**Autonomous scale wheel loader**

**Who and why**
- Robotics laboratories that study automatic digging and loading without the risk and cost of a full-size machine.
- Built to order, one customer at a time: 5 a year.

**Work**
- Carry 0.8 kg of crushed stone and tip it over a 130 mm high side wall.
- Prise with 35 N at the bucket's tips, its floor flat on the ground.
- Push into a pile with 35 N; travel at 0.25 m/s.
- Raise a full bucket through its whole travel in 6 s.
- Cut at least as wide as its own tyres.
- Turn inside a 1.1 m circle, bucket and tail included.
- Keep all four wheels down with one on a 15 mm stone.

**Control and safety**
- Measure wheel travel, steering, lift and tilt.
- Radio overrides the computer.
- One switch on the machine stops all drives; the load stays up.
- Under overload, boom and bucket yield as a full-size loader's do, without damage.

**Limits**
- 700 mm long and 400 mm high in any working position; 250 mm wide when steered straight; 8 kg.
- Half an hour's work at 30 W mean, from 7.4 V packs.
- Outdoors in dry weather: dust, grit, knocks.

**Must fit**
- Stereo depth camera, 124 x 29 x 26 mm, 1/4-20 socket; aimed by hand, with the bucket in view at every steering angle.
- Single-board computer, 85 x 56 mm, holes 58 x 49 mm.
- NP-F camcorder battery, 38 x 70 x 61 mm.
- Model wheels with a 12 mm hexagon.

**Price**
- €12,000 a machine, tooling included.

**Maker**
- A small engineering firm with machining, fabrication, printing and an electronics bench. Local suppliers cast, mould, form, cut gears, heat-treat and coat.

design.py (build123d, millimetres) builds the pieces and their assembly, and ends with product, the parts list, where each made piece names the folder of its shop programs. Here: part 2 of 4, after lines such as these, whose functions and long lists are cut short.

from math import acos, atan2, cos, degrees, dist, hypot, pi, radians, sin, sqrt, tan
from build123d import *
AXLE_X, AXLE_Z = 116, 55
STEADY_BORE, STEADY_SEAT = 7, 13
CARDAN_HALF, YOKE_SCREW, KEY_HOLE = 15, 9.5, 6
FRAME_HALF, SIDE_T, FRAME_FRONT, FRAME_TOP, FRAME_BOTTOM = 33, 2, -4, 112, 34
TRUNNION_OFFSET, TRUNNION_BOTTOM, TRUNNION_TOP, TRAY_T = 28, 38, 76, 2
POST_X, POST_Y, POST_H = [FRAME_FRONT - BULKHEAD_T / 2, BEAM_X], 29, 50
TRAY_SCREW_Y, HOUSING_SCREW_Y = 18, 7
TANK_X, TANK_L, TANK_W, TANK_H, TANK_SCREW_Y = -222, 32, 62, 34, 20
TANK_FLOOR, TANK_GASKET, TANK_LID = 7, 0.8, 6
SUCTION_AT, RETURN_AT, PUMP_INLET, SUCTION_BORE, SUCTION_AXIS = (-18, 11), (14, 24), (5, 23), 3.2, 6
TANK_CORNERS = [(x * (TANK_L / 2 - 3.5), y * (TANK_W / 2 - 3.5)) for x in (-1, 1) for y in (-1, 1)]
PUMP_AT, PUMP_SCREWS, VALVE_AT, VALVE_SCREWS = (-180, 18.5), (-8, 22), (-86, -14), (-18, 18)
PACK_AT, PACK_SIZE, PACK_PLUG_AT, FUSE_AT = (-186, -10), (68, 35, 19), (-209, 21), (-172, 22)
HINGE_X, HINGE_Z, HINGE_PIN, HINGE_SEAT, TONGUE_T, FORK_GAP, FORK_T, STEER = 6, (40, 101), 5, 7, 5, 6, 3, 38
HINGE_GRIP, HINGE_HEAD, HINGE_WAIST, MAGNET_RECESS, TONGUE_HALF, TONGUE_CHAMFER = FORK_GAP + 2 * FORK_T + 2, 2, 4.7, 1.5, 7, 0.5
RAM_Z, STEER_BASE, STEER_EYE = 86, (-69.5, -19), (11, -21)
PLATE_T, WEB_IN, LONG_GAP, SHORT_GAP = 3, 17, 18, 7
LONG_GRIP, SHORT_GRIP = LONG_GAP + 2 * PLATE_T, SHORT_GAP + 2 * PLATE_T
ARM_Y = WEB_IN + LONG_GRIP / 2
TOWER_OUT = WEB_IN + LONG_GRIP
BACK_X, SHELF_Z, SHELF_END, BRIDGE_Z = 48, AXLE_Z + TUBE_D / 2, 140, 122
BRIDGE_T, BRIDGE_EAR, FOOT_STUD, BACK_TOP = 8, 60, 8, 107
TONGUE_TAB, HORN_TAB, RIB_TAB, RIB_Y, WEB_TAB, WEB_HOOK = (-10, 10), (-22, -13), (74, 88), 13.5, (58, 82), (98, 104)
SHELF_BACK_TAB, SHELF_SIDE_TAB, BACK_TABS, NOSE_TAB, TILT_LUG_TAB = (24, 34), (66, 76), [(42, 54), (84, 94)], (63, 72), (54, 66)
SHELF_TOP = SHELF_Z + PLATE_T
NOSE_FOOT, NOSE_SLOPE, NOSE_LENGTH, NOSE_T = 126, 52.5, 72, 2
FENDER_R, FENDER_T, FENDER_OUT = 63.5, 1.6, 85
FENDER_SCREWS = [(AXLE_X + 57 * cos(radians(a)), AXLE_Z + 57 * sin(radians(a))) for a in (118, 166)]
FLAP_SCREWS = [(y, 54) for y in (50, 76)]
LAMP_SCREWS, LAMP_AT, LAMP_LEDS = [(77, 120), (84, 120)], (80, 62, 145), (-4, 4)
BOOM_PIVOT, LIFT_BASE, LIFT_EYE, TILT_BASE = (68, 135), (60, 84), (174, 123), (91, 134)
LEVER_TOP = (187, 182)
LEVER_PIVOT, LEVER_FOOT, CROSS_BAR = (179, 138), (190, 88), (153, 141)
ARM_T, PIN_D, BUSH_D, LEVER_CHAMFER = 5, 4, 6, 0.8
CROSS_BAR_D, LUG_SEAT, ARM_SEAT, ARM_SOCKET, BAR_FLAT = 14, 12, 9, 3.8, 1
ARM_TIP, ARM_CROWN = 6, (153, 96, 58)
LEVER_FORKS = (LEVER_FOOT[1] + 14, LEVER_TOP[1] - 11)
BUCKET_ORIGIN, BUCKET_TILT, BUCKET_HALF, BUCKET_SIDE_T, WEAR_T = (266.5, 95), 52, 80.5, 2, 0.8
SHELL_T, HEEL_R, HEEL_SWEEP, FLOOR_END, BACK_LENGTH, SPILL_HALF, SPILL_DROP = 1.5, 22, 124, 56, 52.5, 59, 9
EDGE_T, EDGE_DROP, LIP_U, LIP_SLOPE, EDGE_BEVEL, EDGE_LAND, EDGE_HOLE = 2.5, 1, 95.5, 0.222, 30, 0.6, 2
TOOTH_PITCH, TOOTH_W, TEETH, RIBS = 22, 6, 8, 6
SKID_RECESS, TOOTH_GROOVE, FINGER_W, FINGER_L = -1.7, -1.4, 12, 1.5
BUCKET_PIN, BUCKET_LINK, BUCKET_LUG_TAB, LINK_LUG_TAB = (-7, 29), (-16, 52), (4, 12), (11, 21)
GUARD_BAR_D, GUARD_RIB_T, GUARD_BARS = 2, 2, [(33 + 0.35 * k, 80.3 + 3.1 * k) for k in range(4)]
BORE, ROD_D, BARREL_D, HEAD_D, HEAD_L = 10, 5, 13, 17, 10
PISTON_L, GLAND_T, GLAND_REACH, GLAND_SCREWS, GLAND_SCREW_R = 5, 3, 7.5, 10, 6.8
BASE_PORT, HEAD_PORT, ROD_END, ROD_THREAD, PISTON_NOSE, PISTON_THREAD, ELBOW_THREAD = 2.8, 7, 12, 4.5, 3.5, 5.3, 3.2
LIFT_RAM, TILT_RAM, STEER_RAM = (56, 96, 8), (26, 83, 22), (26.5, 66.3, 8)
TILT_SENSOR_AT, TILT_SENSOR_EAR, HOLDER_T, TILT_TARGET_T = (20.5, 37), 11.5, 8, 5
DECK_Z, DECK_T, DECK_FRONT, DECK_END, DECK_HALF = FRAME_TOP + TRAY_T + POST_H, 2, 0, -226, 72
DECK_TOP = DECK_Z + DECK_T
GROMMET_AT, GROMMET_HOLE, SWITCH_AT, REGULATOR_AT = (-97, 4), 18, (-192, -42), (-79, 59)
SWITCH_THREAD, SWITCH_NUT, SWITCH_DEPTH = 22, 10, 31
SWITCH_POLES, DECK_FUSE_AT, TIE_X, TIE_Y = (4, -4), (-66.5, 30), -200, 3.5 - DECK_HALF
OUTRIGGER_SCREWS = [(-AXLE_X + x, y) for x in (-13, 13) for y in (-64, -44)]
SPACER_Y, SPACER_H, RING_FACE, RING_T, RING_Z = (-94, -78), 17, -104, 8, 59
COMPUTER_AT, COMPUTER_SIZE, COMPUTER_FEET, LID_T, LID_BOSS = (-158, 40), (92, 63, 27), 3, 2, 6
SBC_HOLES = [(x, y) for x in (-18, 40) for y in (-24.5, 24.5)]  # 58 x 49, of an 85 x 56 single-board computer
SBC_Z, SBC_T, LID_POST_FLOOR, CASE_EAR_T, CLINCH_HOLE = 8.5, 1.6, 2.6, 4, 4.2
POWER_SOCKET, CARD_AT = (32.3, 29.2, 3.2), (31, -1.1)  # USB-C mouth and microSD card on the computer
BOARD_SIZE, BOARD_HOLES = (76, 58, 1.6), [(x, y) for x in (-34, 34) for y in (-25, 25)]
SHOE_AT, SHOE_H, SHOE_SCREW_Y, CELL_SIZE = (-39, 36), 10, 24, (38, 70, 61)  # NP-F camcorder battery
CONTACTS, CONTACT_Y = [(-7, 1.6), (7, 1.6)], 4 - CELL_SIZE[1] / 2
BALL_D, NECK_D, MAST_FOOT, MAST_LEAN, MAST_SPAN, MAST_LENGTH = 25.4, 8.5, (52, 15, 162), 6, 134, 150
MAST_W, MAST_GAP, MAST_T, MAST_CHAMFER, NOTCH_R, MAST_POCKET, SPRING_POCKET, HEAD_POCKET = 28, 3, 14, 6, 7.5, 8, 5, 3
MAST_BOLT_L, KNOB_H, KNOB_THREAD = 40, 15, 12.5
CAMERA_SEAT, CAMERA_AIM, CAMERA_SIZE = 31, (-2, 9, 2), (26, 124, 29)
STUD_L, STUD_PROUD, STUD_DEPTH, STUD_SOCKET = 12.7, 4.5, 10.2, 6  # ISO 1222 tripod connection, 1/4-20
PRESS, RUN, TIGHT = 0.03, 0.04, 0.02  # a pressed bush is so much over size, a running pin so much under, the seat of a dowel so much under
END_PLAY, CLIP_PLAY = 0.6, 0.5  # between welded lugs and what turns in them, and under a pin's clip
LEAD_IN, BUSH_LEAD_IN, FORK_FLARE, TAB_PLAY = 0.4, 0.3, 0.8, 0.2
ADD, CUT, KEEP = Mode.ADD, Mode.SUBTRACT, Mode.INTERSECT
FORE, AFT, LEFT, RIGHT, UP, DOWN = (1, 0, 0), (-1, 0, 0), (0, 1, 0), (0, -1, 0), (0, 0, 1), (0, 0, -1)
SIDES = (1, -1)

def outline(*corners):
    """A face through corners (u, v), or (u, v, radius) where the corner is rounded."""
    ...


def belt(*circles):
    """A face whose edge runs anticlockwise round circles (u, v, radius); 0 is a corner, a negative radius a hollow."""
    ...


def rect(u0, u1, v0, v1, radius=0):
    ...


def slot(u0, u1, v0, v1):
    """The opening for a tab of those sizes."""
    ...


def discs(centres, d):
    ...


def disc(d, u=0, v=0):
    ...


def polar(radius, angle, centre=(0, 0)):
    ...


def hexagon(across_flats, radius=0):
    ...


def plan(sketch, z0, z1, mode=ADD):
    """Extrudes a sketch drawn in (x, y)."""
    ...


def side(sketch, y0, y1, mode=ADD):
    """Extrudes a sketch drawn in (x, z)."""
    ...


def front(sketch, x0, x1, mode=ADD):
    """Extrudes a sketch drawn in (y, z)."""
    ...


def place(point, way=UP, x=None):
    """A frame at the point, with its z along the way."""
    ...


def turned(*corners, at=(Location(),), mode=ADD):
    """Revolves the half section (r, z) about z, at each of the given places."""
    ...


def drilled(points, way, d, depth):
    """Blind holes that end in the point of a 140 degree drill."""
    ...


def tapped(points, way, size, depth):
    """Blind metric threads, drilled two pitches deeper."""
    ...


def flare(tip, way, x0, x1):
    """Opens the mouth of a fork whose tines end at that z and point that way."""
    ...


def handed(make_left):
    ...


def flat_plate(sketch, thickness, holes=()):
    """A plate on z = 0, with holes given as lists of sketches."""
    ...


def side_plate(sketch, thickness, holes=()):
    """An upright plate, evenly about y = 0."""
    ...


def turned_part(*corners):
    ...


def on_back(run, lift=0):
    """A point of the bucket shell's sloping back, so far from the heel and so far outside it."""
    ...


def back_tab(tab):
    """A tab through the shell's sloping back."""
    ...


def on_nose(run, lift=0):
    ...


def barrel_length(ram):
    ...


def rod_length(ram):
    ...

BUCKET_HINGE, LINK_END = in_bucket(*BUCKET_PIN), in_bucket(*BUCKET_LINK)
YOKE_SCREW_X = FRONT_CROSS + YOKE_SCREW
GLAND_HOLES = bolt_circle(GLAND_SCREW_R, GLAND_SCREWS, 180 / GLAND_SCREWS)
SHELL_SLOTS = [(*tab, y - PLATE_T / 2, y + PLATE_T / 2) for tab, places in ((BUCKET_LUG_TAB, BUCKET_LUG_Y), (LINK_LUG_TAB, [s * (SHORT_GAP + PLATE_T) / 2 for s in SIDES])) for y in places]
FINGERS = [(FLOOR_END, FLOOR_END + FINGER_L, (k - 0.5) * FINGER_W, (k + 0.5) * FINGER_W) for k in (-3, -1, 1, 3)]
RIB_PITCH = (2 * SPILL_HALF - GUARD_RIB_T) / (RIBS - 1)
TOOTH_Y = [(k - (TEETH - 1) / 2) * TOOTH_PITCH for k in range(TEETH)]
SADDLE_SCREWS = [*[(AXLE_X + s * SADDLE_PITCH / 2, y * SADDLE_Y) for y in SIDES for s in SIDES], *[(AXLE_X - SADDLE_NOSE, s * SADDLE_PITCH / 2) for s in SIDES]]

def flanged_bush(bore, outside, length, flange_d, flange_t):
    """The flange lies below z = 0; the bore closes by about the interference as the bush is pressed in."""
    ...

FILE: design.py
def make_angle_housing():  # holds the steering sensor over the upper hinge pin
    top = FRAME_TOP + TRAY_T
    with BuildPart() as part:
        plan(rect(-14, 15, -12, 12, 2), top, top + 6)
        plan(rect(FRAME_FRONT + 0.5, 15, -12, 12, 2), FRAME_TOP - 2, top)
        plan(rect(HINGE_X - 7.3, HINGE_X + 7.3, -9.3, 9.3), FRAME_TOP - 2, top + 1, CUT)
        side(rect(HINGE_X - 2, HINGE_X + 2, FRAME_TOP - 2, top + 1), 9, 12, CUT)
        plan(discs([(POST_X[0], s * HOUSING_SCREW_Y) for s in SIDES], 3.4), top, top + 6, CUT)
        plan(discs([(POST_X[0], s * HOUSING_SCREW_Y) for s in SIDES], 6.4), top + 4, top + 6, CUT)
    return part.part


def make_angle_sensor():
    with BuildPart() as part:
        plan(rect(-7, 7, -9, 9), -1.6, 0)
        plan(rect(-2.5, 2.5, -2, 2), -3.1, -1.6)
    return part.part


# Hydraulic supply and drive electrics


def make_tank():
    x, y = TANK_L / 2, TANK_W / 2
    with BuildPart() as part:
        plan(rect(-x, x, -y, y, 3), 0, TANK_H)
        plan(rect(-x + 2.5, x - 4, -y + 5.5, y - 5.5, 6.5), TANK_FLOOR, TANK_H, CUT)
        tapped([(*p, TANK_H) for p in TANK_CORNERS], DOWN, 2, 4)
        tapped([(0, s * TANK_SCREW_Y, 0) for s in SIDES], UP, 3, 4.9)
        front([*disc(6, *SUCTION_AT), *disc(3, *RETURN_AT)], 0, x, CUT)
    return part.part


def make_tank_gasket():  # drawn as cut; the lid's screws squeeze it by a fifth
    x, y = TANK_L / 2, TANK_W / 2
    return flat_plate(rect(-x, x, -y, y, 3), TANK_GASKET, [rect(-x + 2.5, x - 4, -y + 5.5, y - 5.5, 6.5), discs(TANK_CORNERS, 2.2)])


def make_tank_lid():
    return flat_plate(rect(-TANK_L / 2, TANK_L / 2, -TANK_W / 2, TANK_W / 2, 3), TANK_LID, [discs(TANK_CORNERS, 2.4), disc(5)])


FILLER_AF = 8
FILLER_SECTION = [(0.75, -6.5), (2, -6.5), (2.5, -6), (2.5, -1.3), (1.9, -1.3), (1.9, 0), (4.7, 0), (4.7, 4.3), (4, 5), (0.75, 5)]


def make_filler_plug():  # M5, with a vent
    with BuildPart() as part:
        turned(*FILLER_SECTION)
        plan(hexagon(FILLER_AF), -7, 5, KEEP)
    return part.part


def barbs(points, way):
    """Hose nipples, each under the sleeve that clamps the hose on it."""
    turned((0.7, -0.5), (1.2, -0.5), (1.2, 0.8), (1.9, 0.8), (1.9, 4.7), (1.6, 5), (0.7, 5), at=[place(p, way) for p in points])


def make_elbow():
    """M3 hydraulic elbow, set to its angle in anaerobic thread sealant; the hose leaves toward +x."""
    with BuildPart() as part:
        turned((0, -ELBOW_THREAD), (1.5, -ELBOW_THREAD), (1.5, 0), (2.5, 0), (2.5, 3.6), (2.1, 4), (0, 4))
        barbs([(2.3, 0, 2)], FORE)
        plan(disc(1.4), -ELBOW_THREAD, 2.7, CUT)
        front(disc(1.3, 0, 2), 0, 3, CUT)
    return part.part


def make_suction_elbow():
    """M6 elbow for the 6 x 4 suction hose, which leaves toward +x: 0.8 m/s and 0.1 bar at full flow in cold oil."""
    with BuildPart() as part:
        turned((0, -4), (3, -4), (3, 0), (4.5, 0), (4.5, 9.2), (3.9, 9.8), (0, 9.8))
        front(disc(4.4, 0, SUCTION_AXIS), 0, 5.5)
        front(disc(7, 0, SUCTION_AXIS), 5.5, 11.5)
        plan(disc(SUCTION_BORE), -4, SUCTION_AXIS + 1.8, CUT)
        front(disc(SUCTION_BORE - 0.1, 0, SUCTION_AXIS), 0, 11.5, CUT)
    return part.part


def make_pump():
    with BuildPart() as part:
        plan(rect(-14, 28, -13, 13, 2), 0, 5)
        front(rect(-13, 13, 0, 29, 3), -14, 2)
        front(disc(28, 0, 19.5), 2, 30)
        front(disc(8, 0, 19.5), 30, 32)
        plan(disc(8, -6, 5), 29, 33)
        barbs([(-6, -8, 29)], UP)
        front(disc(6, *PUMP_INLET), -14, -8.5, CUT)
        plan(discs([(x, 0) for x in PUMP_SCREWS], 3), 0, 4.8, CUT)
    return part.part


VALVE_SECTIONS = (-17, 0, 17)  # steering, tilt, lift
VALVE_PORTS = [(x + dx, y) for x in VALVE_SECTIONS for dx, y in ((-3.5, -4), (3.5, -4))] + [(VALVE_SECTIONS[2] + dx, 3) for dx in (-3.5, 3.5)]


def make_valve_block():  # with its three servos as one piece
    with BuildPart() as part:
        plan(rect(-26, 26, -8, 8, 1), 0, 18)
        barbs([(*p, 18) for p in VALVE_PORTS], UP)
        barbs([(-26, y, 12) for y in (-4, 4)], AFT)
        plan(discs([(x, 0) for x in VALVE_SCREWS], 3), 0, 6, CUT)
        side([rect(x - 6, x + 6, 0.5, 23, 1) for x in VALVE_SECTIONS], 14, 37)
        side([rect(x - 6, x + 6, 0.5, 26) for x in VALVE_SECTIONS], 14, 16)
        side(discs([(x, 8) for x in VALVE_SECTIONS], 11), 8, 14)
        side([Pos(x + dx, 11) * hexagon(6) for x in VALVE_SECTIONS for dx in (-3.5, 3.5)], -12, -8)  # a counterbalance cartridge on each work port
    return part.part


def make_controller():
    with BuildPart() as part:
        plan(rect(-11, 11, -13, 13, 1.5), 0, 8)
        plan([rect(-9, 9, 3 * k - 0.6, 3 * k + 0.6) for k in range(-3, 4)], 8, 13)
    return part.part


def rounded_block(length, width, height, radius):
    with BuildPart() as part:
        plan(rect(-length / 2, length / 2, -width / 2, width / 2, radius), 0, height)
        fillet(part.edges().group_by(Axis.Z)[-1], radius / 2)
    return part.part


def make_strap():
    half, top = PACK_SIZE[1] / 2, PACK_SIZE[2]
    with BuildPart() as part:
        front(rect(-half - 1, half + 1, -TRAY_T - 1, top + 1, 1), -6, 6)
        front(rect(-half, half, -TRAY_T, top), -6, 6, CUT)
    return part.part


# Front frame: its plates are set by tabs and slots and welded, and the pin holes are reamed in line afterwards


def make_tower_plate():
    shape = outline((BACK_X, FRAME_BOTTOM, 2), (62, FRAME_BOTTOM, 4), (86, SHELF_Z, 6), (120, SHELF_Z), (120, 90, 8), (77.5, 144.5, 2), (60.5, 144.5, 2), (BACK_X, 100, 10))
    slots = [slot(*SHELF_SIDE_TAB, SHELF_Z, SHELF_TOP), *[slot(BACK_X, BACK_X + PLATE_T, *tab) for tab in BACK_TABS]]
    return side_plate(shape, PLATE_T, [discs([BOOM_PIVOT, LIFT_BASE], PIN_D), discs(FENDER_SCREWS + LAMP_SCREWS, 2), slots])


def make_web_plate():
    back, (start, end), play = BACK_X + PLATE_T, NOSE_TAB, TAB_PLAY / 2
    nose = outline(on_nose(start - play, 3), on_nose(end + play, 3), on_nose(end + play, -NOSE_T), on_nose(start - play, -NOSE_T))
    with BuildPart() as part:
        side(outline((back, SHELF_TOP), (NOSE_FOOT + 2, SHELF_TOP), (70.5, 141, 2), (61.5, 141, 2), (back, WEB_HOOK[1])), -PLATE_T / 2, PLATE_T / 2)
        side([rect(*WEB_TAB, SHELF_Z, SHELF_TOP), rect(BACK_X, back, *WEB_HOOK)], -PLATE_T / 2, PLATE_T / 2)
        side([nose, slot(back, BRIDGE_EAR, BRIDGE_Z, BRIDGE_Z + BRIDGE_T), *discs([BOOM_PIVOT, LIFT_BASE], PIN_D)], -PLATE_T, PLATE_T, CUT)
    return part.part


def make_back_plate():
    half = TOWER_OUT - PLATE_T
    with BuildPart() as part:
        front([rect(-half, half, FRAME_BOTTOM, BACK_TOP, 1), *[rect(-TOWER_OUT, TOWER_OUT, *tab) for tab in BACK_TABS]], 0, PLATE_T)
        front([*disc(STEADY_SEAT, 0, AXLE_Z), rect(-6, 7, 72, 92, 4)], 0, PLATE_T, CUT)
        front([slot(*TONGUE_TAB, z - TONGUE_T / 2, z + TONGUE_T / 2) for z in HINGE_Z], 0, PLATE_T, CUT)
        front([slot(*HORN_TAB, RAM_Z - ARM_T / 2, RAM_Z + ARM_T / 2), slot(RIB_Y - PLATE_T / 2, RIB_Y + PLATE_T / 2, *RIB_TAB)], 0, PLATE_T, CUT)
        for s in SIDES:
            front([slot(*[s * y for y in SHELF_BACK_TAB], SHELF_Z, SHELF_TOP), slot(s * WEB_IN, s * (WEB_IN + PLATE_T), WEB_HOOK[0], BACK_TOP)], 0, PLATE_T, CUT)
    return part.part


def make_shelf():
    half = TOWER_OUT - PLATE_T
    shape = outline((BACK_X + PLATE_T, -half), (SHELF_END, -half, 3), (SHELF_END, half, 3), (BACK_X + PLATE_T, half))
    window = outline((AXLE_X - 22, -10.6, 1), (AXLE_X - 15, -19, 3), (AXLE_X + 15, -19, 3), (AXLE_X + 21.6, -10.6, 1), (AXLE_X + 21.6, 10.6, 1), (AXLE_X + 15, 19, 3), (AXLE_X - 15, 19, 3), (AXLE_X - 22, 10.6, 1))
    tabs = [rect(*SHELF_SIDE_TAB, -TOWER_OUT, TOWER_OUT), *[rect(BACK_X, BACK_X + PLATE_T, *sorted(s * y for y in SHELF_BACK_TAB)) for s in SIDES]]
    return flat_plate([shape, *tabs], PLATE_T, [window, discs(SADDLE_SCREWS, 3), [slot(*WEB_TAB, s * WEB_IN, s * (WEB_IN + PLATE_T)) for s in SIDES]])


def make_nose_plate():
    """x runs up the slope, as far as on the nose's outer face."""
    foot = NOSE_T / tan(radians(NOSE_SLOPE))
    shape = outline((foot, -WEB_IN), (foot + NOSE_LENGTH, -WEB_IN), (foot + NOSE_LENGTH, WEB_IN), (foot, WEB_IN), (foot, 14.5), (foot + 17, 14.5, 13), (foot + 17, -14.5, 13), (foot, -14.5))
    return flat_plate([shape, rect(*NOSE_TAB, -WEB_IN - PLATE_T, WEB_IN + PLATE_T)], NOSE_T, [[slot(*TILT_LUG_TAB, s * LONG_GAP / 2, s * LONG_GRIP / 2) for s in SIDES]])


def make_tilt_lug():
    start, end = TILT_LUG_TAB
    tab = outline(on_nose(start), on_nose(end), on_nose(end, -NOSE_T), on_nose(start, -NOSE_T))
    return side_plate([belt((*on_nose(NOSE_LENGTH), 0), (*on_nose(NOSE_LENGTH - 24), 0), (*TILT_BASE, 5.5)), tab], PLATE_T, [disc(PIN_D, *TILT_BASE)])


def make_mast_bridge():
    ear = WEB_IN + PLATE_T
    shape = outline((44, -ear, 3), (BRIDGE_EAR, -ear), (BRIDGE_EAR, -WEB_IN), (76, -WEB_IN), (76, WEB_IN), (BRIDGE_EAR, WEB_IN), (BRIDGE_EAR, ear), (55.5, 22, 6), (44, 22, 5))
    return flat_plate(shape, BRIDGE_T, [disc(6, *MAST_FOOT[:2])])


def tongue_blank():
    key_hole = disc(KEY_HOLE, YOKE_SCREW_X, 0)  # way in for the key of the front yoke's set screw
    half = [(BACK_X, 22), (HINGE_X + 5, TONGUE_HALF, 8), (HINGE_X - TONGUE_HALF, TONGUE_HALF, 4.5)]  # the nose has flats, square to the set screw's drill
    shape = outline(*half, *[(x, -y, *radius) for x, y, *radius in reversed(half)])
    return flat_plate([shape, rect(BACK_X, BACK_X + PLATE_T, *TONGUE_TAB)], TONGUE_T, [key_hole])


def make_tongue():
    with BuildPart() as part:
        add(tongue_blank())
        chamfer([edge for face in part.faces().filter_by(Plane.XY) for edge in face.outer_wire().edges()], TONGUE_CHAMFER)
        plan(disc(HINGE_PIN, HINGE_X, 0), 0, TONGUE_T, CUT)
        side(disc(3, HINGE_X, TONGUE_T / 2), 0, 9, CUT)
    return part.part


def make_hinge_rib():  # holds the tongues at their distance
    low, high = HINGE_Z[0] + TONGUE_T / 2, HINGE_Z[1] - TONGUE_T / 2
    shape = outline((BACK_X, low), (BACK_X, high), (31, high), (31, high - 4), (40, high - 14, 6), (40, low + 14, 6), (31, low + 4), (31, low))
    return side_plate([shape, rect(BACK_X, BACK_X + PLATE_T, *RIB_TAB)], PLATE_T)


def make_steering_horn():
    return flat_plate([belt((BACK_X, STEER_EYE[1] - 5, 0), (BACK_X, -9, 0), (*STEER_EYE, 5)), rect(BACK_X, BACK_X + PLATE_T, *HORN_TAB)], ARM_T, [disc(BUSH_D, *STEER_EYE)])


def fender_band(outer, inner):
    """The strip between two radii, from over the axle back and down to the flap."""
    centre, lead, low = (AXLE_X, AXLE_Z), 93, 49
    arc = lambda r: [polar(r, a, centre) for a in (lead, 135, 180)]
    a, b = arc(outer), arc(inner)
    return Face(Wire([Edge.make_three_point_arc(*a), *Wire.make_polygon([a[2], (a[2][0], low), (b[2][0], low), b[2]], close=False).edges(), Edge.make_three_point_arc(*b[::-1]), Edge.make_line(b[0], a[0])]))


def make_left_fender():
    with BuildPart() as part:
        side(fender_band(FENDER_R, FENDER_R - 4.5), TOWER_OUT, FENDER_OUT)
        outer = [e for e in part.edges() if abs(e.center().Y - FENDER_OUT) < 0.01 and (dist((e.center().X, e.center().Z), (AXLE_X, AXLE_Z)) > FENDER_R - 0.1 and e.center().Z > 49.5)]
        lead = part.edges().filter_by(Axis.Y).sort_by(Axis.Z)[-1]
        fillet([*outer, lead], 2.5)
        side(fender_band(FENDER_R - FENDER_T, 50) & rect(0, AXLE_X - 5.2, 0, 200), TOWER_OUT, FENDER_OUT - 1.8, CUT)
        side(fender_band(FENDER_R - 1, 53.5) & rect(0, 104, 64, 200), TOWER_OUT, TOWER_OUT + FENDER_T)
        side(discs(FENDER_SCREWS, 2.4), TOWER_OUT, TOWER_OUT + FENDER_T, CUT)
        side(disc(8.5, *LIFT_BASE), TOWER_OUT, TOWER_OUT + 2.8, CUT)
        front(discs(FLAP_SCREWS, 2.4), AXLE_X - FENDER_R, AXLE_X - 50, CUT)
    return part.part


def make_right_fender():
    return handed(make_left_fender)


def make_flap():
    middle = (FLAP_SCREWS[0][0] + FLAP_SCREWS[1][0]) / 2
    hem = [(-19.5 + 3.9 * k, -37 + 2.5 * (k % 2)) for k in range(11)]
    return flat_plate(outline(*hem, (19.5, 3), (-19.5, 3)), 1.5, [discs([(y - middle, 0) for y, _ in FLAP_SCREWS], 2.4)])


def make_left_lamp():
    x, y, z = LAMP_AT
    with BuildPart() as part:
        side(rect(73.5, 87.5, 114, 123.5, 1), TOWER_OUT, TOWER_OUT + 1.6)
        front(outline((TOWER_OUT + 1, 114), (TOWER_OUT + 4, 114), (y - 7.5, z - 3), (y - 7.5, z + 2), (y - 10, z + 2), (TOWER_OUT + 1, 119)), x - 0.9, x + 1.9)
        plan(outline((x + 2.2, y - 9, 1), (x + 2.2, y + 2, 2), (x - 1, y + 9.5, 1), (x - 14, y + 9.5, 2), (x - 14, y - 9, 2)), z - 5, z + 5)
        side([outline((x - 15, z + s * 5.1), (x - 15, z + s * 2.8), (x - 5, z + s * 5.1)) for s in SIDES], y - 9.1, y + 10, CUT)
        front([rect(y + k - 3.2, y + k + 3.2, z - 3.4, z + 3.4, 0.6) for k in LAMP_LEDS], x - 3, x + 3, CUT)
        front(discs([(y + k, z) for k in LAMP_LEDS], 4), x - 15, x - 3, CUT)
        side(rect(x - 12.5, x - 3.5, z - 3.2, z - 1.4, 0.8), y + 9, y + 10.5)  # side marker
        side(discs(LAMP_SCREWS, 2.4), TOWER_OUT, TOWER_OUT + 1.6, CUT)
    return part.part


def make_right_lamp():
    return handed(make_left_lamp)


def make_lens():
    return flat_plate(rect(-3.1, 3.1, -3.3, 3.3, 0.6), 2)


# Boom and Z-bar: shoulders and flats on the cross bar set the arms and lugs for welding, and their pin holes are reamed in line afterwards


def bar_hole(seat):
    u, v = CROSS_BAR
    return disc(seat + TAB_PLAY, u, v)[0] & slot(u - seat, u + seat, v - seat, v + seat / 2 - BAR_FLAT)


def make_left_arm():
    shape = belt((*BOOM_PIVOT, 6.5), (96, 90, -40), (163, 123, -5), (*LIFT_EYE, 5.5), (188, 58, -60), (*BUCKET_HINGE, ARM_TIP), ARM_CROWN)
    inner = -ARM_T / 2
    with BuildPart() as part:
        side(shape, inner, -inner)
        side(discs([BOOM_PIVOT, LIFT_EYE, BUCKET_HINGE], BUSH_D), inner, -inner, CUT)
        side(disc(8, *LEVER_PIVOT), inner, -inner, CUT)  # way in for the lever's pin and its reamer
        side(bar_hole(ARM_SEAT), inner, inner + ARM_SOCKET, CUT)
    return part.part


def make_right_arm():
    return handed(make_left_arm)


BAR_STEPS = [(LUG_SEAT, LONG_GAP / 2), (ARM_SEAT, ARM_Y - ARM_T / 2)]


def make_cross_bar():
    (_, lug), (_, arm) = BAR_STEPS
    end = arm + ARM_SOCKET - 0.3
    half = [(CROSS_BAR_D / 2, lug), (LUG_SEAT / 2, lug), (LUG_SEAT / 2, arm - 0.3), (LUG_SEAT / 2 - 0.3, arm), (ARM_SEAT / 2, arm), (ARM_SEAT / 2, end - 0.3), (ARM_SEAT / 2 - 0.3, end), (0, end)]
    with BuildPart() as part:
        turned(*half, *[(r, -z) for r, z in half[::-1]])
        for seat, start in BAR_STEPS:
            for s in SIDES:
                plan(rect(-seat, seat, -seat, BAR_FLAT - seat / 2), *sorted((s * start, s * end)), CUT)
    return part.part


def make_lever_lug():
    return side_plate(belt((*CROSS_BAR, 10), (*LEVER_PIVOT, 5.5)), PLATE_T, [disc(PIN_D, *LEVER_PIVOT), bar_hole(LUG_SEAT)])


LEVER_ENDS = [(*LEVER_TOP, 6.5), (*LEVER_FOOT, 5.5)]


def make_lever():
    top, foot = LEVER_ENDS
    with BuildPart() as part:
        side(belt(top, (*LEVER_PIVOT, 7.5), foot, (LEVER_PIVOT[0] + 47.5, LEVER_PIVOT[1] + 1, -40)), -SHORT_GRIP / 2, SHORT_GRIP / 2)
        chamfer([e for e in part.edges() if e.bounding_box().size.Y < 0.01], LEVER_CHAMFER)
        front([rect(-SHORT_GAP / 2, SHORT_GAP / 2, LEVER_FORKS[1], 200), rect(-SHORT_GAP / 2, SHORT_GAP / 2, 80, LEVER_FORKS[0])], 160, 210, CUT)
        for (x, z, r), way in zip(LEVER_ENDS, SIDES):
            flare(z + way * r, way, x - r, x + r)
        side([*discs([LEVER_TOP, LEVER_FOOT], PIN_D), *disc(BUSH_D, *LEVER_PIVOT)], -7, 7, CUT)
    return part.part


LINK_L = dist(LEVER_FOOT, LINK_END)


def make_link():
    return flat_plate(belt((0, 0, 5.5), (LINK_L, 0, 5.5)), ARM_T, [discs([(0, 0), (LINK_L, 0)], BUSH_D)])


def pin_bush(gap, grip):
    """A bush for a piece of that grip, which fills the gap between two lugs."""
    collar = (gap - END_PLAY - grip) / 2
    return flanged_bush(PIN_D, BUSH_D, grip + collar, 8.5, collar)


def make_arm_bush():
    return pin_bush(LONG_GAP, ARM_T)


def make_long_bush():
    return pin_bush(LONG_GAP, BARREL_D)


def make_short_bush():
    return pin_bush(SHORT_GAP, ARM_T)


def clip_end(r, grip):
    """A pin's end, with the groove for a DIN 6799 clip of size 3.2."""
    groove = grip + CLIP_PLAY
    return (r, groove), (1.6, groove), (1.6, groove + 0.65), (r, groove + 0.65), (r, groove + 1.4), (r - 0.3, groove + 1.7), (0, groove + 1.7)


def clip_pin(grip, head):
    """The head lies below z = 0; the seat under it is pressed into the first lug."""
    r, seat = (PIN_D - RUN) / 2, (PIN_D + TIGHT) / 2
    return turned_part((0, -1.2), (head / 2 - 0.3, -1.2), (head / 2, -0.9), (head / 2, 0), (seat, 0), (seat, PLATE_T - 0.7), (r, PLATE_T - 0.2), *clip_end(r, grip))


def make_hinge_pin():  # the tongue's set screw bears on its waist; the upper pin's head centres the angle magnet
    r, floor = (HINGE_PIN - RUN) / 2, MAGNET_RECESS - HINGE_HEAD
    waist = [(radius, HINGE_GRIP / 2 + z) for radius, z in ((r, -1.4), (HINGE_WAIST / 2, -1.4), (HINGE_WAIST / 2, 1.4), (r, 1.4))]
    return turned_part((0, floor), (2.05, floor), (2.05, -HINGE_HEAD), (3.2, -HINGE_HEAD), (3.5, 0.3 - HINGE_HEAD), (3.5, 0), (r, 0), *waist, *clip_end(r, HINGE_GRIP))


def make_long_pin():
    return clip_pin(LONG_GRIP, 7)


def make_short_pin():
    return clip_pin(SHORT_GRIP, 5.5)


def make_base_pin():  # carries both lift rams; it is clipped outside the towers, and slides out either way
    half = clip_end((PIN_D - RUN) / 2, TOWER_OUT)
    return turned_part(*half, *[(r, -z) for r, z in half[::-1]])


# Rams: z runs along the ram, the ports look toward +x, the pins lie along y


def barrel_section(ram):
    end, floor = barrel_length(ram), ram[2]
    relief = [(BORE / 2 + deep, end - HEAD_PORT + z) for deep, z in ((0, 2.3), (0.2, 1.6), (0.2, -1.6), (0, -2.3))]  # keeps the piston seal off the port's edge
    return [(0, -5), (BARREL_D / 2 - 1, -5), (BARREL_D / 2, -4), (BARREL_D / 2, end - HEAD_L - 1), (HEAD_D / 2, end - HEAD_L), (HEAD_D / 2, end), (BORE / 2 + 0.3, end), (BORE / 2, end - 0.8), *relief,
            (BORE / 2, floor), (4.9, floor), (4.9, floor - 0.6), (3.25, floor - 0.6), (3.25, floor - PISTON_NOSE), (0, floor - PISTON_NOSE)]


def barrel(ram):
    end = barrel_length(ram)
    with BuildPart() as part:
        turned(*barrel_section(ram))
        side(disc(BUSH_D, 0, 0), -7, 7, CUT)
        tapped([(BARREL_D / 2, 0, ram[2] - BASE_PORT)], AFT, 3, 4.5)
        front(disc(3, 0, end - HEAD_PORT), 0, HEAD_D / 2, CUT)
        tapped([(*p, end) for p in GLAND_HOLES], DOWN, 1.6, 3.6)
    return part.part


def make_lift_barrel():
    return barrel(LIFT_RAM)


def make_tilt_barrel():
    return barrel(TILT_RAM)


def make_steering_barrel():
    return barrel(STEER_RAM)


def rod(ram):
    """M3 at both ends; the piston's shoulder is z = 0."""
    length, end = rod_length(ram), [(ROD_D / 2 - RUN / 2, -0.5), (2.1, 0), (1.15, 0), (1.15, 1), (1.5, 1.35), (1.5, ROD_THREAD - 0.35), (1.15, ROD_THREAD), (0, ROD_THREAD)]
    return turned_part(*[(r, -z) for r, z in end[::-1]], *[(r, length + z) for r, z in end])


def make_lift_rod():
    return rod(LIFT_RAM)


def make_tilt_rod():
    return rod(TILT_RAM)


def make_steering_rod():
    return rod(STEER_RAM)


def make_piston():  # the rod's thread is blind, so that no oil passes the seal; the nose stops on the barrel's floor
    r = (BORE - 0.06) / 2
    with BuildPart() as part:
        turned((0, -PISTON_NOSE), (2.2, -PISTON_NOSE), (2.5, 0.3 - PISTON_NOSE), (2.5, 0), (r - 0.3, 0), (r, 0.3), (r, 1.8), (4.18, 1.8), (4.18, 3.2), (r, 3.2), (r, PISTON_L - 0.3), (r - 0.3, PISTON_L), (0, PISTON_L))
        tapped([(0, 0, PISTON_L)], DOWN, 3, PISTON_THREAD)
    return part.part


def make_gland():
    r = (BORE - RUN) / 2
    with BuildPart() as part:
        turned((ROD_D / 2, -GLAND_REACH), (3.7, -GLAND_REACH), (3.7, -4.4), (r - 0.3, -4.4), (r, -4.1), (r, -2.9), (4.18, -2.9), (4.18, -1.5), (r, -1.5), (r, 0), (HEAD_D / 2, 0), (HEAD_D / 2, GLAND_T - 0.3),
               (HEAD_D / 2 - 0.3, GLAND_T), (ROD_D / 2, GLAND_T), (ROD_D / 2, 1.7), (3.3, 1.7), (3.3, 0.3), (ROD_D / 2, 0.3))
        plan(discs(GLAND_HOLES, 1.8), 0, GLAND_T, CUT)
    return part.part


def make_clevis():
    with BuildPart() as part:
        side(outline((-4.5, -ROD_END), (4.5, -ROD_END), (4.5, 4.5, 4.5), (-4.5, 4.5, 4.5)), -SHORT_GRIP / 2, SHORT_GRIP / 2)
        front(rect(-SHORT_GAP / 2, SHORT_GAP / 2, ROD_THREAD - ROD_END, 10), -5, 5, CUT)
        flare(4.5, 1, -5, 5)
        side(disc(PIN_D), -7, 7, CUT)
        plan(disc(3), -ROD_END, -7, CUT)
    return part.part


def make_rod_eye():
    with BuildPart() as part:
        side(belt((0, 0, 5.5), (-6, -7.5, -2.6), (-3.4, -ROD_END, 0), (3.4, -ROD_END, 0), (6, -7.5, -2.6)), -(SHORT_GAP - 0.4) / 2, (SHORT_GAP - 0.4) / 2)
        side(disc(PIN_D), -4, 4, CUT)
        tapped([(0, 0, -ROD_END)], UP, 3, 5.2)
    return part.part


TILT_SENSOR_SCREWS = [(0, s * TILT_SENSOR_EAR) for s in SIDES]


def make_tilt_holder():
    top = TILT_SENSOR_AT[0] + 3.5
    with BuildPart() as part:
        plan(outline((top, -14, 1.5), (top, 14, 1.5), (-1, 14, 2), (-9, 9, 2), (-9, -9, 2), (-1, -14, 2)), 0, HOLDER_T)
        plan([rect(-13, -8, *sorted((s * 1.5, s * 6)), 1) for s in SIDES], 0, HOLDER_T)
        plan([*disc(BARREL_D + 0.2), *disc(4, 10.5, 0), *discs(around((TILT_SENSOR_AT[0], 0), TILT_SENSOR_SCREWS), 1.9)], 0, HOLDER_T, CUT)
    return part.part


def make_tilt_sensor():
    with BuildPart() as part:
        plan(rect(-4.5, 4.5, -8.5, 8.5, 1), 0, 8)
        plan(belt(*[(*p, 2.6) for p in TILT_SENSOR_SCREWS]), 0, 1.5)
        plan(discs(TILT_SENSOR_SCREWS, 2.4), 0, 1.5, CUT)
        plan([rect(-3, 3, -6.8, 1.5, 0.6), rect(-3, 3, 2.7, 6.8, 0.6)], 6.5, 8, CUT)
        plan(discs([(0, -2.6), (0, 4.7)], 2.6), 5.5, 6.5, CUT)
    return part.part

def make_lift_holder():
    with BuildPart() as part:
        plan(outline((4, 7), (4, 10.5, 1), (-1, 15, 1), (-9.5, 15, 1), (-9.5, 2, 1), (-5, 2)), 0, 6)
        plan(disc(HEAD_D + 0.1), 0, 6, CUT)
    return part.part


def make_lift_sensor():
    with BuildPart() as part:
        plan(rect(-4, 4, -2.7, 2.7, 0.6), 0, 3)
        plan(discs([(-1.8, 0), (1.8, 0)], 1.8), 2.4, 3, CUT)
    return part.part


def make_tilt_target():
    with BuildPart() as part:
        plan(outline((-4, -4.5, 2), (-4, 4.5, 2), (3, 10.5, 2), (25, 10.5, 1.2), (25, -10.5, 1.2), (3, -10.5, 2)), 0, TILT_TARGET_T)
        chamfer(part.edges().group_by(Axis.Z)[-1], 0.6)
        plan(disc(ROD_D + 0.1), 0, TILT_TARGET_T, CUT)
    return part.part


def make_lift_target():
    return flat_plate(rect(-17, 4, -6, 13, 1), 2, [disc(ROD_D + 0.1)])


# Bucket: a weldment, x along the floor and z up from it


def make_bucket_shell():
    centre, inner = (HEEL_R, HEEL_R), HEEL_R - SHELL_T
    arc = lambda r: [polar(r, a, centre) for a in (270, 270 - HEEL_SWEEP / 2, 270 - HEEL_SWEEP)]
    line = lambda *points: Wire.make_polygon(points, close=False).edges()
    section = Face(Wire([Edge.make_three_point_arc(*arc(HEEL_R)), *line(on_back(0), on_back(BACK_LENGTH), on_back(BACK_LENGTH, -SHELL_T), on_back(0, -SHELL_T)),
                         Edge.make_three_point_arc(*arc(inner)[::-1]), *line((HEEL_R, SHELL_T), (FLOOR_END, SHELL_T), (FLOOR_END, 0), (HEEL_R, 0))]))
    u, v = on_back(0, 1)
    back = Plane((u, 0, v), x_dir=(cos(radians(180 - HEEL_SWEEP)), 0, sin(radians(180 - HEEL_SWEEP))), z_dir=(sin(radians(HEEL_SWEEP)), 0, cos(radians(HEEL_SWEEP))))
    with BuildPart() as part:
        side(section, -BUCKET_HALF, BUCKET_HALF)
        extrude([back * outline((BACK_LENGTH - SPILL_DROP, s * BUCKET_HALF), (BACK_LENGTH, s * BUCKET_HALF), (BACK_LENGTH, s * SPILL_HALF)) for s in SIDES], amount=4, dir=back.z_dir, mode=CUT)
        extrude([back * slot(*sizes) for sizes in SHELL_SLOTS], amount=4, dir=back.z_dir, mode=CUT)  # for the lugs' tabs
        plan([rect(*sizes) for sizes in FINGERS], 0, SHELL_T)
    return part.part


BUCKET_FRONT = [(62.3, 16.9, 2), (54.7, 32.5, 2), (43.3, 43.2, 2), (31, 63.4, 2), (30, 71.6, 1), (26.2, 73, 1)]
SIDE_HOLES = [(34.5, 48.9), (45.3, 32.5), (57, 16.1)]


def make_bucket_side():
    shape = outline((-0.8, -EDGE_DROP, 22), (77.5, -EDGE_DROP), (77.5, 1.8), *BUCKET_FRONT, (1.8, 66.5, 1.5))
    return side_plate(shape, BUCKET_SIDE_T, [discs(SIDE_HOLES, 2.5)])


def make_side_cutter():
    shape = outline((58, -EDGE_DROP), (77.5, -EDGE_DROP), (77.5, 1.8), *BUCKET_FRONT, (13.5, 69.6), (31, 45), (44.5, 27), (56, 9))
    return side_plate(shape, WEAR_T, [discs(SIDE_HOLES, 2.5)])


def make_wear_plate():
    return side_plate(outline((1.5, 19, 1), (7.5, 1, 14), (55, 1, 1), (53.8, 7.3, 3), (41, 27.5, 1)), WEAR_T)


def make_reflector():
    return side_plate(rect(-7, 7, -3, 3, 0.5), 1)


def make_tie_lug():
    return side_plate(rect(-5.5, 5.5, -2.5, 2.5, 0.8), 1.5)


def make_side_rib():
    return side_plate(rect(-6, 6, -1.1, 1.1, 1), 1.5)


def make_cutting_edge():
    lip = lambda y: (LIP_U - LIP_SLOPE * abs(y), y)
    run = (EDGE_T - EDGE_LAND) / tan(radians(EDGE_BEVEL))
    with BuildPart() as part:
        plan(outline((FLOOR_END, -BUCKET_HALF), lip(-BUCKET_HALF), lip(0), lip(BUCKET_HALF), (FLOOR_END, BUCKET_HALF)), 0, EDGE_T)
        for s in SIDES:
            along = Vector(-LIP_SLOPE, s, 0).normalized()
            section = Plane((LIP_U, 0, 0), x_dir=(1, s * LIP_SLOPE, 0), z_dir=along * -s) * outline((0, EDGE_LAND), (0, EDGE_T), (-run, EDGE_T))
            extrude(section, amount=90, dir=along, both=True, mode=CUT)
        plan(discs([(lip(y)[0] - 12, y) for tooth in TOOTH_Y for y in (tooth - 7, tooth + 7) if abs(y) < TOOTH_Y[-1]], EDGE_HOLE), 0, EDGE_T, CUT)
        plan(discs([(FLOOR_END + 10, y) for y in (-TOOTH_PITCH, 0, TOOTH_PITCH)], EDGE_HOLE), 0, EDGE_T, CUT)
        plan([slot(*sizes) for sizes in FINGERS], 0, EDGE_T, CUT)
    return part.part


def make_tooth():
    """Its slot takes the cutting edge, whose lip lies at x = 0."""
    with BuildPart() as part:
        side(outline((-16, 0), (-16, -1), (-14, -2.4, 2), (4, -2.4, 8), (17, 0.2, 0.6), (17, 1.8, 0.6), (6.5, 3.9, 4), (3, 5.8, 2.5), (-5, 4.4, 2), (-7, EDGE_T + 0.8), (-7, EDGE_T + 0.15), (1.3, EDGE_T + 0.15, 1.2), (1.3, 0, 1.2)), -TOOTH_W / 2, TOOTH_W / 2)
        plan(outline((-17, -4), (3, -4), (4, -TOOTH_W / 2), (17, -2.3, 2), (17, 2.3, 2), (4, TOOTH_W / 2), (3, 4), (-17, 4)), -4, 6, KEEP)
        plan(rect(-19, -3, -1.2, 1.2, 1.1), -3, TOOTH_GROOVE, CUT)
    return part.part


def make_skid():
    with BuildPart() as part:
        side(outline((6.5, -2.5, 0.8), (52, -2.5), (53, 0), (HEEL_R, 0), (HEEL_R, HEEL_R), polar(HEEL_R, 216, (HEEL_R, HEEL_R))), -13.5, 13.5)
        side(disc(2 * HEEL_R, HEEL_R, HEEL_R), -13.5, 13.5, CUT)
        plan(rect(24, 58, -7, 7, 2.2), -2.5, SKID_RECESS, CUT)
        drilled([(11, y, -2.5) for y in (-8, 8)], UP, 2.2, 1.5)
    return part.part


def make_bucket_lug():
    centre = (HEEL_R, HEEL_R)
    with BuildPart() as part:
        side(belt((*polar(HEEL_R - 2, 205, centre), 0), (*on_back(17, -1), 0), (*on_back(17), 0), (*BUCKET_PIN, 6), (*polar(HEEL_R, 205, centre), 0)), -PLATE_T / 2, PLATE_T / 2)
        side([*disc(2 * HEEL_R, *centre), outline(on_back(0), on_back(20), on_back(20, -9), on_back(0, -9)), *disc(PIN_D, *BUCKET_PIN)], -2, 2, CUT)
        side(back_tab(BUCKET_LUG_TAB), -PLATE_T / 2, PLATE_T / 2)
    return part.part


def make_link_lug():
    return side_plate([belt((*on_back(1), 0), (*on_back(31), 0), (*BUCKET_LINK, 5.5)), back_tab(LINK_LUG_TAB)], PLATE_T, [disc(PIN_D, *BUCKET_LINK)])


def make_guard_rib():
    shape = outline(on_back(BACK_LENGTH - 9), on_back(BACK_LENGTH), on_back(BACK_LENGTH, -SHELL_T), (35.6, 79), (36.8, 91.2, 1.5), (31.4, 92.4, 1.5), (29.6, 78), on_back(BACK_LENGTH - 9, 2))
    return side_plate(shape, GUARD_RIB_T, [discs(GUARD_BARS, GUARD_BAR_D + 0.25)])


def make_guard_plate():
    """Shuts one bay of the spill guard; x runs up across the bars from the lowest."""
    half = (RIB_PITCH - GUARD_RIB_T) / 2
    return flat_plate(rect(-1.4, 10.6, -half, half), WEAR_T)


def make_guard_bar():
    return turned_part((0, -SPILL_HALF), (GUARD_BAR_D / 2, -SPILL_HALF), (GUARD_BAR_D / 2, SPILL_HALF), (0, SPILL_HALF))


# Deck and what stands on it


def around(centre, points):
    return [(centre[0] + x, centre[1] + y) for x, y in points]


POSTS = [(x, s * POST_Y) for x in POST_X for s in SIDES]
COMPUTER_SCREWS = [(x * (COMPUTER_SIZE[0] / 2 + 4.5), y) for x in SIDES for y in (-10, 10)]
SHOE_SCREWS = [(0, s * SHOE_SCREW_Y) for s in SIDES]


def make_deck():
    holes = [discs(POSTS + OUTRIGGER_SCREWS + around(SHOE_AT, SHOE_SCREWS), 3.4), discs(around(COMPUTER_AT, COMPUTER_SCREWS), CLINCH_HOLE), disc(GROMMET_HOLE, *GROMMET_AT), disc(SWITCH_THREAD + 0.3, *SWITCH_AT),
             rect(TIE_X - 1.6, TIE_X + 1.6, TIE_Y, TIE_Y + 2.5)]
    return flat_plate(rect(DECK_END, DECK_FRONT, -DECK_HALF, DECK_HALF, 3), DECK_T, holes)


def make_outrigger():
    return flat_plate(rect(-AXLE_X - 20, -AXLE_X + 20, RING_FACE, -35, 2), DECK_T, [discs(OUTRIGGER_SCREWS + [(-AXLE_X, y) for y in SPACER_Y], 3.4)])


def make_spacer():
    return turned_part((1.75, 0), (5.5, 0), (5.5, SPACER_H), (1.75, SPACER_H))


def make_sensor_bracket():
    """Its origin lies on the ring's axis, in its outer face."""
    top = DECK_TOP - SPACER_H - RING_Z
    with BuildPart() as part:
        side([*disc(60), rect(-7.5, 7.5, 0, top)], 0, RING_T)
        fillet([e for e in part.edges().filter_by(Axis.Y) if abs(abs(e.center().X) - 7.5) < 0.01 and e.center().Z < 31], 6)
        side([*disc(37), rect(-5, 5, -31, 0)], 0, RING_T, CUT)
        chamfer([e for e in part.faces().sort_by(Axis.Y)[0].edges() if e.center().Z < top - 0.01], 1)
        plan(outline((-7.5, 0), (7.5, 0), (7.5, 41, 3), (-7.5, 41, 3)), top - 22, top)
        plan(outline((-10, 0, 2), (10, 0, 2), (13, 20, 40), (10, 42, 5), (-10, 42, 5), (-13, 20, 40)), top - 10, top)
        plan(discs([(0, y - RING_FACE) for y in SPACER_Y], 4), top - 8, top, CUT)
    return part.part


def make_hall_module():
    with BuildPart() as part:
        plan(rect(-1, 17.5, -7.5, 7.5, 0.5), 0, 1.6)
        plan(rect(-1.5, 1.5, -2, 2), 12, 13.4)
        plan([rect(-0.2, 0.2, 1.27 * k - 0.2, 1.27 * k + 0.2) for k in (-1, 0, 1)], 1.6, 12)
        plan(rect(14.5, 17.5, -4, 4), 1.6, 4.2)
        plan(rect(11, 13, 4, 6.5), 1.6, 3)
    return part.part


def make_post():
    with BuildPart() as part:
        plan(hexagon(7), 0, POST_H)
        plan(disc(3), -8, 0)
        plan(disc(3), POST_H - 8, POST_H, CUT)
    return part.part


def grommet(hole, wall):
    r = hole / 2
    return turned_part((r - wall, -1.6), (r - 0.3, -1.6), (r + 0.7, 0), (r, 0), (r, DECK_T), (r + 1.5 * wall, DECK_T), (r + 1.5 * wall, DECK_T + 1.6, 0.8), (r - wall, DECK_T + 1.6))


def make_cable_tie():  # relieves the camera's lead at the deck's edge
    end, mid = -DECK_HALF - 4.5, DECK_T / 2
    with BuildPart() as part:
        front(outline((TIE_Y + 0.8, -0.7, 0.5), (TIE_Y + 0.8, DECK_T + 0.7, 0.5), (end - 0.8, mid + 3.6, 2.8), (end - 0.8, mid - 3.6, 2.8)), -1.25, 1.25)
        front(rect(end + 1, end + 5, mid + 2, mid + 6, 0.5), -2.2, 2.2)
        front(outline((end + 2.6, mid + 6), (end + 3.4, mid + 6), (end - 4.6, mid + 28), (end - 5.2, mid + 28)), -1.25, 1.25)
        front(outline((TIE_Y, 0), (TIE_Y, DECK_T), (end, mid + 2.6, 2), (end, mid - 2.6, 2)), -3, 3, CUT)
    return part.part


def make_computer_case():
    x, y, top = COMPUTER_SIZE[0] / 2, COMPUTER_SIZE[1] / 2, COMPUTER_SIZE[2]
    socket_x, _, socket_z = POWER_SOCKET
    with BuildPart() as part:
        plan(rect(-x, x, -y, y, 4), COMPUTER_FEET, top)
        plan(rect(-x + 2, x - 2, -y + 2, y - 2, 2), COMPUTER_FEET + 2, top, CUT)
        plan(discs([(a * (x - 7), b * (y - 7)) for a in SIDES for b in SIDES], 7), 0, COMPUTER_FEET)
        plan([belt((u, v, 4), (u * 0.8, v, 4)) for u, v in COMPUTER_SCREWS], 0, CASE_EAR_T)  # ears
        plan(discs(SBC_HOLES, 5.5), COMPUTER_FEET + 1, SBC_Z)
        plan(discs(COMPUTER_SCREWS, 3.4), 0, CASE_EAR_T, CUT)
        plan(discs(SBC_HOLES, 1.7), COMPUTER_FEET, SBC_Z, CUT)
        side([rect(-16 + 9 * k, -11 + 9 * k, 19, 22, 1) for k in range(5)], -y, y, CUT)
        front(rect(-26.5, 26.5, 9.5, top + 2, 1), -x, -x + 2, CUT)  # sockets
        side(rect(socket_x - 6.8, socket_x + 6.8, SBC_Z + socket_z - 4, SBC_Z + socket_z + 4, 1.5), y - 2, y, CUT)  # power plug
        front(rect(-8, 8, COMPUTER_FEET + 2, 13, 1), x - 2, x, CUT)  # memory card
    return part.part


def make_computer_lid():
    x, y, foot = COMPUTER_SIZE[0] / 2, COMPUTER_SIZE[1] / 2, SBC_Z + SBC_T - COMPUTER_SIZE[2]
    with BuildPart() as part:
        plan(rect(-x, x, -y, y, 4), 0, LID_T)
        plan(discs(SBC_HOLES, 6.2), foot, 0)  # posts that hold the computer down
        plan(discs(BOARD_HOLES, 5.5), LID_T, LID_T + LID_BOSS)
        plan(discs(BOARD_HOLES, 1.7), 0, LID_T + LID_BOSS, CUT)
        plan(discs(SBC_HOLES, 2.5), foot, 0, CUT)
        plan(discs(SBC_HOLES, 4.6), foot + LID_POST_FLOOR, LID_T, CUT)
        plan([rect(6 * k - 1.2, 6 * k + 1.2, -16, 16, 1.1) for k in range(-4, 5)], 0, LID_T, CUT)
    return part.part


def make_computer():
    x, mouth, z = POWER_SOCKET
    with BuildPart() as part:
        plan(rect(-41.5, 43.5, -28, 28, 3), 0, SBC_T)
        plan(discs(SBC_HOLES, 2.7), 0, SBC_T, CUT)
        plan([rect(-44, -27, y - 6.6, y + 6.6) for y in (1, 19)], SBC_T, SBC_T + 16)  # USB
        plan(rect(-44, -23, -25.75, -9.75), SBC_T, SBC_T + 13.5)  # network
        plan(rect(-14.4, 36.4, -27, -22), SBC_T, SBC_T + 8.5)  # header, unused
        plan(rect(x - 4.5, x + 4.5, mouth - 7.4, mouth), SBC_T, 2 * z - SBC_T)  # USB-C power socket
        side(rect(x - 4.2, x + 4.2, z - 1.3, z + 1.3, 1.2), mouth - 6.5, mouth, CUT)
        plan(rect(CARD_AT[0] - 0.6, 42, -6.1, 6.1), CARD_AT[1] - 0.4, 0)  # card socket
        plan(rect(CARD_AT[0], 42, -5.5, 5.5), CARD_AT[1], CARD_AT[1] + 0.8, CUT)
        plan(rect(-4, 26, -15, 15, 2), SBC_T, SBC_T + 12)  # heat sink and fan
        plan(disc(27, 11, 0)[0] - disc(14, 11, 0)[0], SBC_T + 7, SBC_T + 12, CUT)
    return part.part


def make_memory_card():  # microSD
    return flat_plate(rect(0, 15, -5.5, 5.5, 0.8), 0.8)


def make_power_plug():  # angled USB-C plug; its origin lies in the socket's mouth
    with BuildPart() as part:
        side(rect(-4.2, 4.2, -1.3, 1.3, 1.2), -6.5, 0.5)
        side(rect(-6, 6, -3.2, 3.2, 1.5), 0.5, 3)
        side(rect(-6, 10, -3.2, 3.2, 1.5), 3, 10)
        front(disc(4.8, 6.5, 0), 10, 16)
    return part.part


def board_plug(series, ways):
    """A JST plug in its shrouded socket, which lets it in one way round; the two as one piece."""
    pitch, width, rim, top = series
    half, inner = pitch * (ways + 1) / 2, width / 2 - 0.55
    with BuildPart() as part:
        plan(rect(-width / 2, width / 2, -half, half), 0, rim)
        plan(rect(-inner, inner, 0.4 - half, half - 0.4), rim, top)
        plan(rect(inner, width / 2, -0.6, 0.6), rim, top)
    return part.part


def make_control_board():
    return flat_plate(rect(-BOARD_SIZE[0] / 2, BOARD_SIZE[0] / 2, -BOARD_SIZE[1] / 2, BOARD_SIZE[1] / 2), BOARD_SIZE[2], [discs(BOARD_HOLES, 2.7)])


def make_battery_shoe():
    x, y = CELL_SIZE[0] / 2, CELL_SIZE[1] / 2
    with BuildPart() as part:
        plan(rect(-x, x, -y, y, 2), 0, SHOE_H)
        side(outline((-10, SHOE_H), (10, SHOE_H), (12, SHOE_H + 3), (-12, SHOE_H + 3)), CONTACT_Y, y - 8)
        side(rect(-x - 1, x + 1, 4.6, 5.2), -y - 1, -y + 0.5, CUT)
        front(rect(-y - 1, y + 1, 4.6, 5.2), x - 0.5, x + 1, CUT)
        plan(discs(SHOE_SCREWS, 3), 0, 7, CUT)
        front(outline((y - 9, SHOE_H), (y - 5, SHOE_H), (y - 5, SHOE_H + 0.6)), 13.5, 17)  # latch
    return part.part


def make_deck_battery():
    x, y, top = CELL_SIZE[0] / 2, CELL_SIZE[1] / 2, CELL_SIZE[2]
    with BuildPart() as part:
        plan(rect(-x, x, -y, y, 3), 0, top)
        fillet(part.edges().group_by(Axis.Z)[-1], 2.5)
        side(outline((-10, 0), (10, 0), (12, 3), (-12, 3)), CONTACT_Y, y, CUT)
        side(discs(CONTACTS, 2), CONTACT_Y - 3.2, CONTACT_Y, CUT)
        plan(rect(13.3, 17.2, y - 9.2, y - 4.9), 0, 0.8, CUT)
        for s in SIDES:
            front([rect(-y + 11 + 1.5 * k, y - 11 - 1.5 * k, top - 12.5 - 3.8 * k, top - 11.7 - 3.8 * k) for k in range(5)], *sorted((s * x, s * (x - 0.5))), CUT)
        side([rect(-10, 10, top - 13, top - 5, 1.5), outline((-6, top - 14.5), (6, top - 14.5), (0, top - 18.5))], -y, -y + 0.6, CUT)
    return part.part


def make_stop_button():  # with its contacts as one piece; all below the deck passes through the hole
    floor, r = 5 - SWITCH_DEPTH, SWITCH_THREAD / 2
    with BuildPart() as part:
        turned((0, floor), (r - 1, floor), (r - 1, -14), (r, -14), (r, 0), (14.5, 0), (14.5, 3), (9, 3), (9, 11), (20, 11), (20, 18, 3), (0, 22))
        plan([rect(-5, 5, y - 0.4, y + 0.4) for y in SWITCH_POLES], -SWITCH_DEPTH, floor)
    return part.part


# Mast and camera


def make_mast_half():
    """The lower ball's centre is the origin; the half lies toward +y."""
    inner, outer, end, middle = MAST_GAP / 2, MAST_GAP / 2 + MAST_T, (MAST_LENGTH - MAST_SPAN) / 2, MAST_SPAN / 2
    with BuildPart() as part:
        side(rect(-MAST_W / 2, MAST_W / 2, -end, MAST_SPAN + end, 10), inner, outer)
        chamfer(part.edges().group_by(Axis.Y)[-1], MAST_CHAMFER)
        with Locations((0, 0, 0), (0, 0, MAST_SPAN)):
            Sphere(BALL_D / 2, mode=CUT)
        front([belt((0, z, NOTCH_R), (0, z + s * 12, NOTCH_R)) for z, s in ((0, -1), (MAST_SPAN, 1))], -MAST_W, MAST_W, CUT)
        side(rect(-9, 9, 19, middle - 10, 4.5), inner, inner + MAST_POCKET, CUT)  # lightening pockets
        side(rect(-9, 9, middle + 10, MAST_SPAN - 19, 4.5), inner, inner + MAST_POCKET, CUT)
        side(disc(6.6, 0, middle), inner, outer, CUT)
        side(disc(10, 0, middle), inner, inner + SPRING_POCKET, CUT)
        side(Pos(0, middle) * hexagon(10.3, 1.1), outer - HEAD_POCKET, outer, CUT)
    return part.part


def ball_section(*stem):
    """A 1 inch mount ball with its stem toward +z."""
    r = BALL_D / 2
    neck = (NECK_D / 2, sqrt(r * r - NECK_D**2 / 4))
    return Face(Wire([Edge.make_three_point_arc((0, -r), (r, 0), neck), *Wire.make_polygon([neck, *stem, (0, -r)], close=False).edges()]))


FOOT_L = MAST_FOOT[2] - BRIDGE_Z - BRIDGE_T


def make_foot_ball():
    stud = [(2.3, FOOT_L), (2.3, FOOT_L + 1.5), (3, FOOT_L + 2.2), (3, FOOT_L + FOOT_STUD - 0.2), (2.3, FOOT_L + FOOT_STUD + 0.5), (0, FOOT_L + FOOT_STUD + 0.5)]  # M6
    with BuildPart() as part:
        turned(ball_section((NECK_D / 2, FOOT_L - 12), (5, FOOT_L - 9), (5, FOOT_L), *stud))
        side([rect(s * 4, s * 6, FOOT_L - 7, FOOT_L - 1) for s in SIDES], -5, 5, CUT)  # spanner flats
    return part.part


def make_camera_ball():
    seat = CAMERA_SEAT
    with BuildPart() as part:
        turned(ball_section((NECK_D / 2, 14.5), (7.5, seat - 6.5), (28, seat - 6.5), (28, seat - 2), (14, seat - 2), (14, seat), (0, seat)))
        tapped([(0, 0, seat)], DOWN, 6.35, STUD_DEPTH)
    return part.part


def make_camera_stud():
    with BuildPart() as part:
        turned((0, -STUD_L), (2.6, -STUD_L), (3.175, 0.5 - STUD_L), (3.175, 0), (0, 0))
        plan(hexagon(3.175), -3, 0, CUT)
    return part.part


SPRING_D, SPRING_WIRE, SPRING_L = 9, 0.9, MAST_GAP + 2 * SPRING_POCKET


def make_mast_spring():
    return ring(SPRING_D - 2 * SPRING_WIRE, SPRING_D, SPRING_L)


def make_wing_knob():
    with BuildPart() as part:
        turned((0, 0), (6.5, 0), (7.5, 4), (7.5, KNOB_H - 1, 3), (0, KNOB_H - 1))
        front(outline((-3, 4), (3, 4), (3, KNOB_H), (-3, KNOB_H)), -16.5, 16.5)
        side(outline((-17, 0), (17, 0), (17, 10.5, 2), (9, 11.5, 8), (0, KNOB_H + 1, 6), (-9, 11.5, 8), (-17, 10.5, 2)), -8, 8, KEEP)
        plan(disc(6), 0, KNOB_THREAD, CUT)
    return part.part


USB_Y, LENSES = -40, [(-47.5, 9), (-11, 9), (9, 13), (47.5, 9)]


def make_camera():
    depth, half, r = CAMERA_SIZE[0] / 2, CAMERA_SIZE[1] / 2, CAMERA_SIZE[2] / 2
    with BuildPart() as part:
        front(rect(-half, half, 0, 2 * r, r), -depth, depth)
        fillet(part.edges().group_by(Axis.X)[0], 8)
        chamfer(part.edges().group_by(Axis.X)[-1], 1.5)
        front(rect(2.8 - half, half - 2.8, 2.8, 2 * r - 2.8, r - 2.8), depth - 2.5, depth, CUT)
        plan(disc(6.35), 0, STUD_SOCKET, CUT)
        plan(rect(-1.3, 1.3, USB_Y - 4.2, USB_Y + 4.2, 1.2), 0, 6.5, CUT)
        front(discs([(s * 47.5, r) for s in SIDES], 4), -depth, 4 - depth, CUT)
        front(rect(-half - 1, half + 1, -1, 2 * r + 1) - rect(0.3 - half, half - 0.3, 0.3, 2 * r - 0.3, r - 0.3), -4.6, -4.2, CUT)  # seam of the back cover
    return part.part
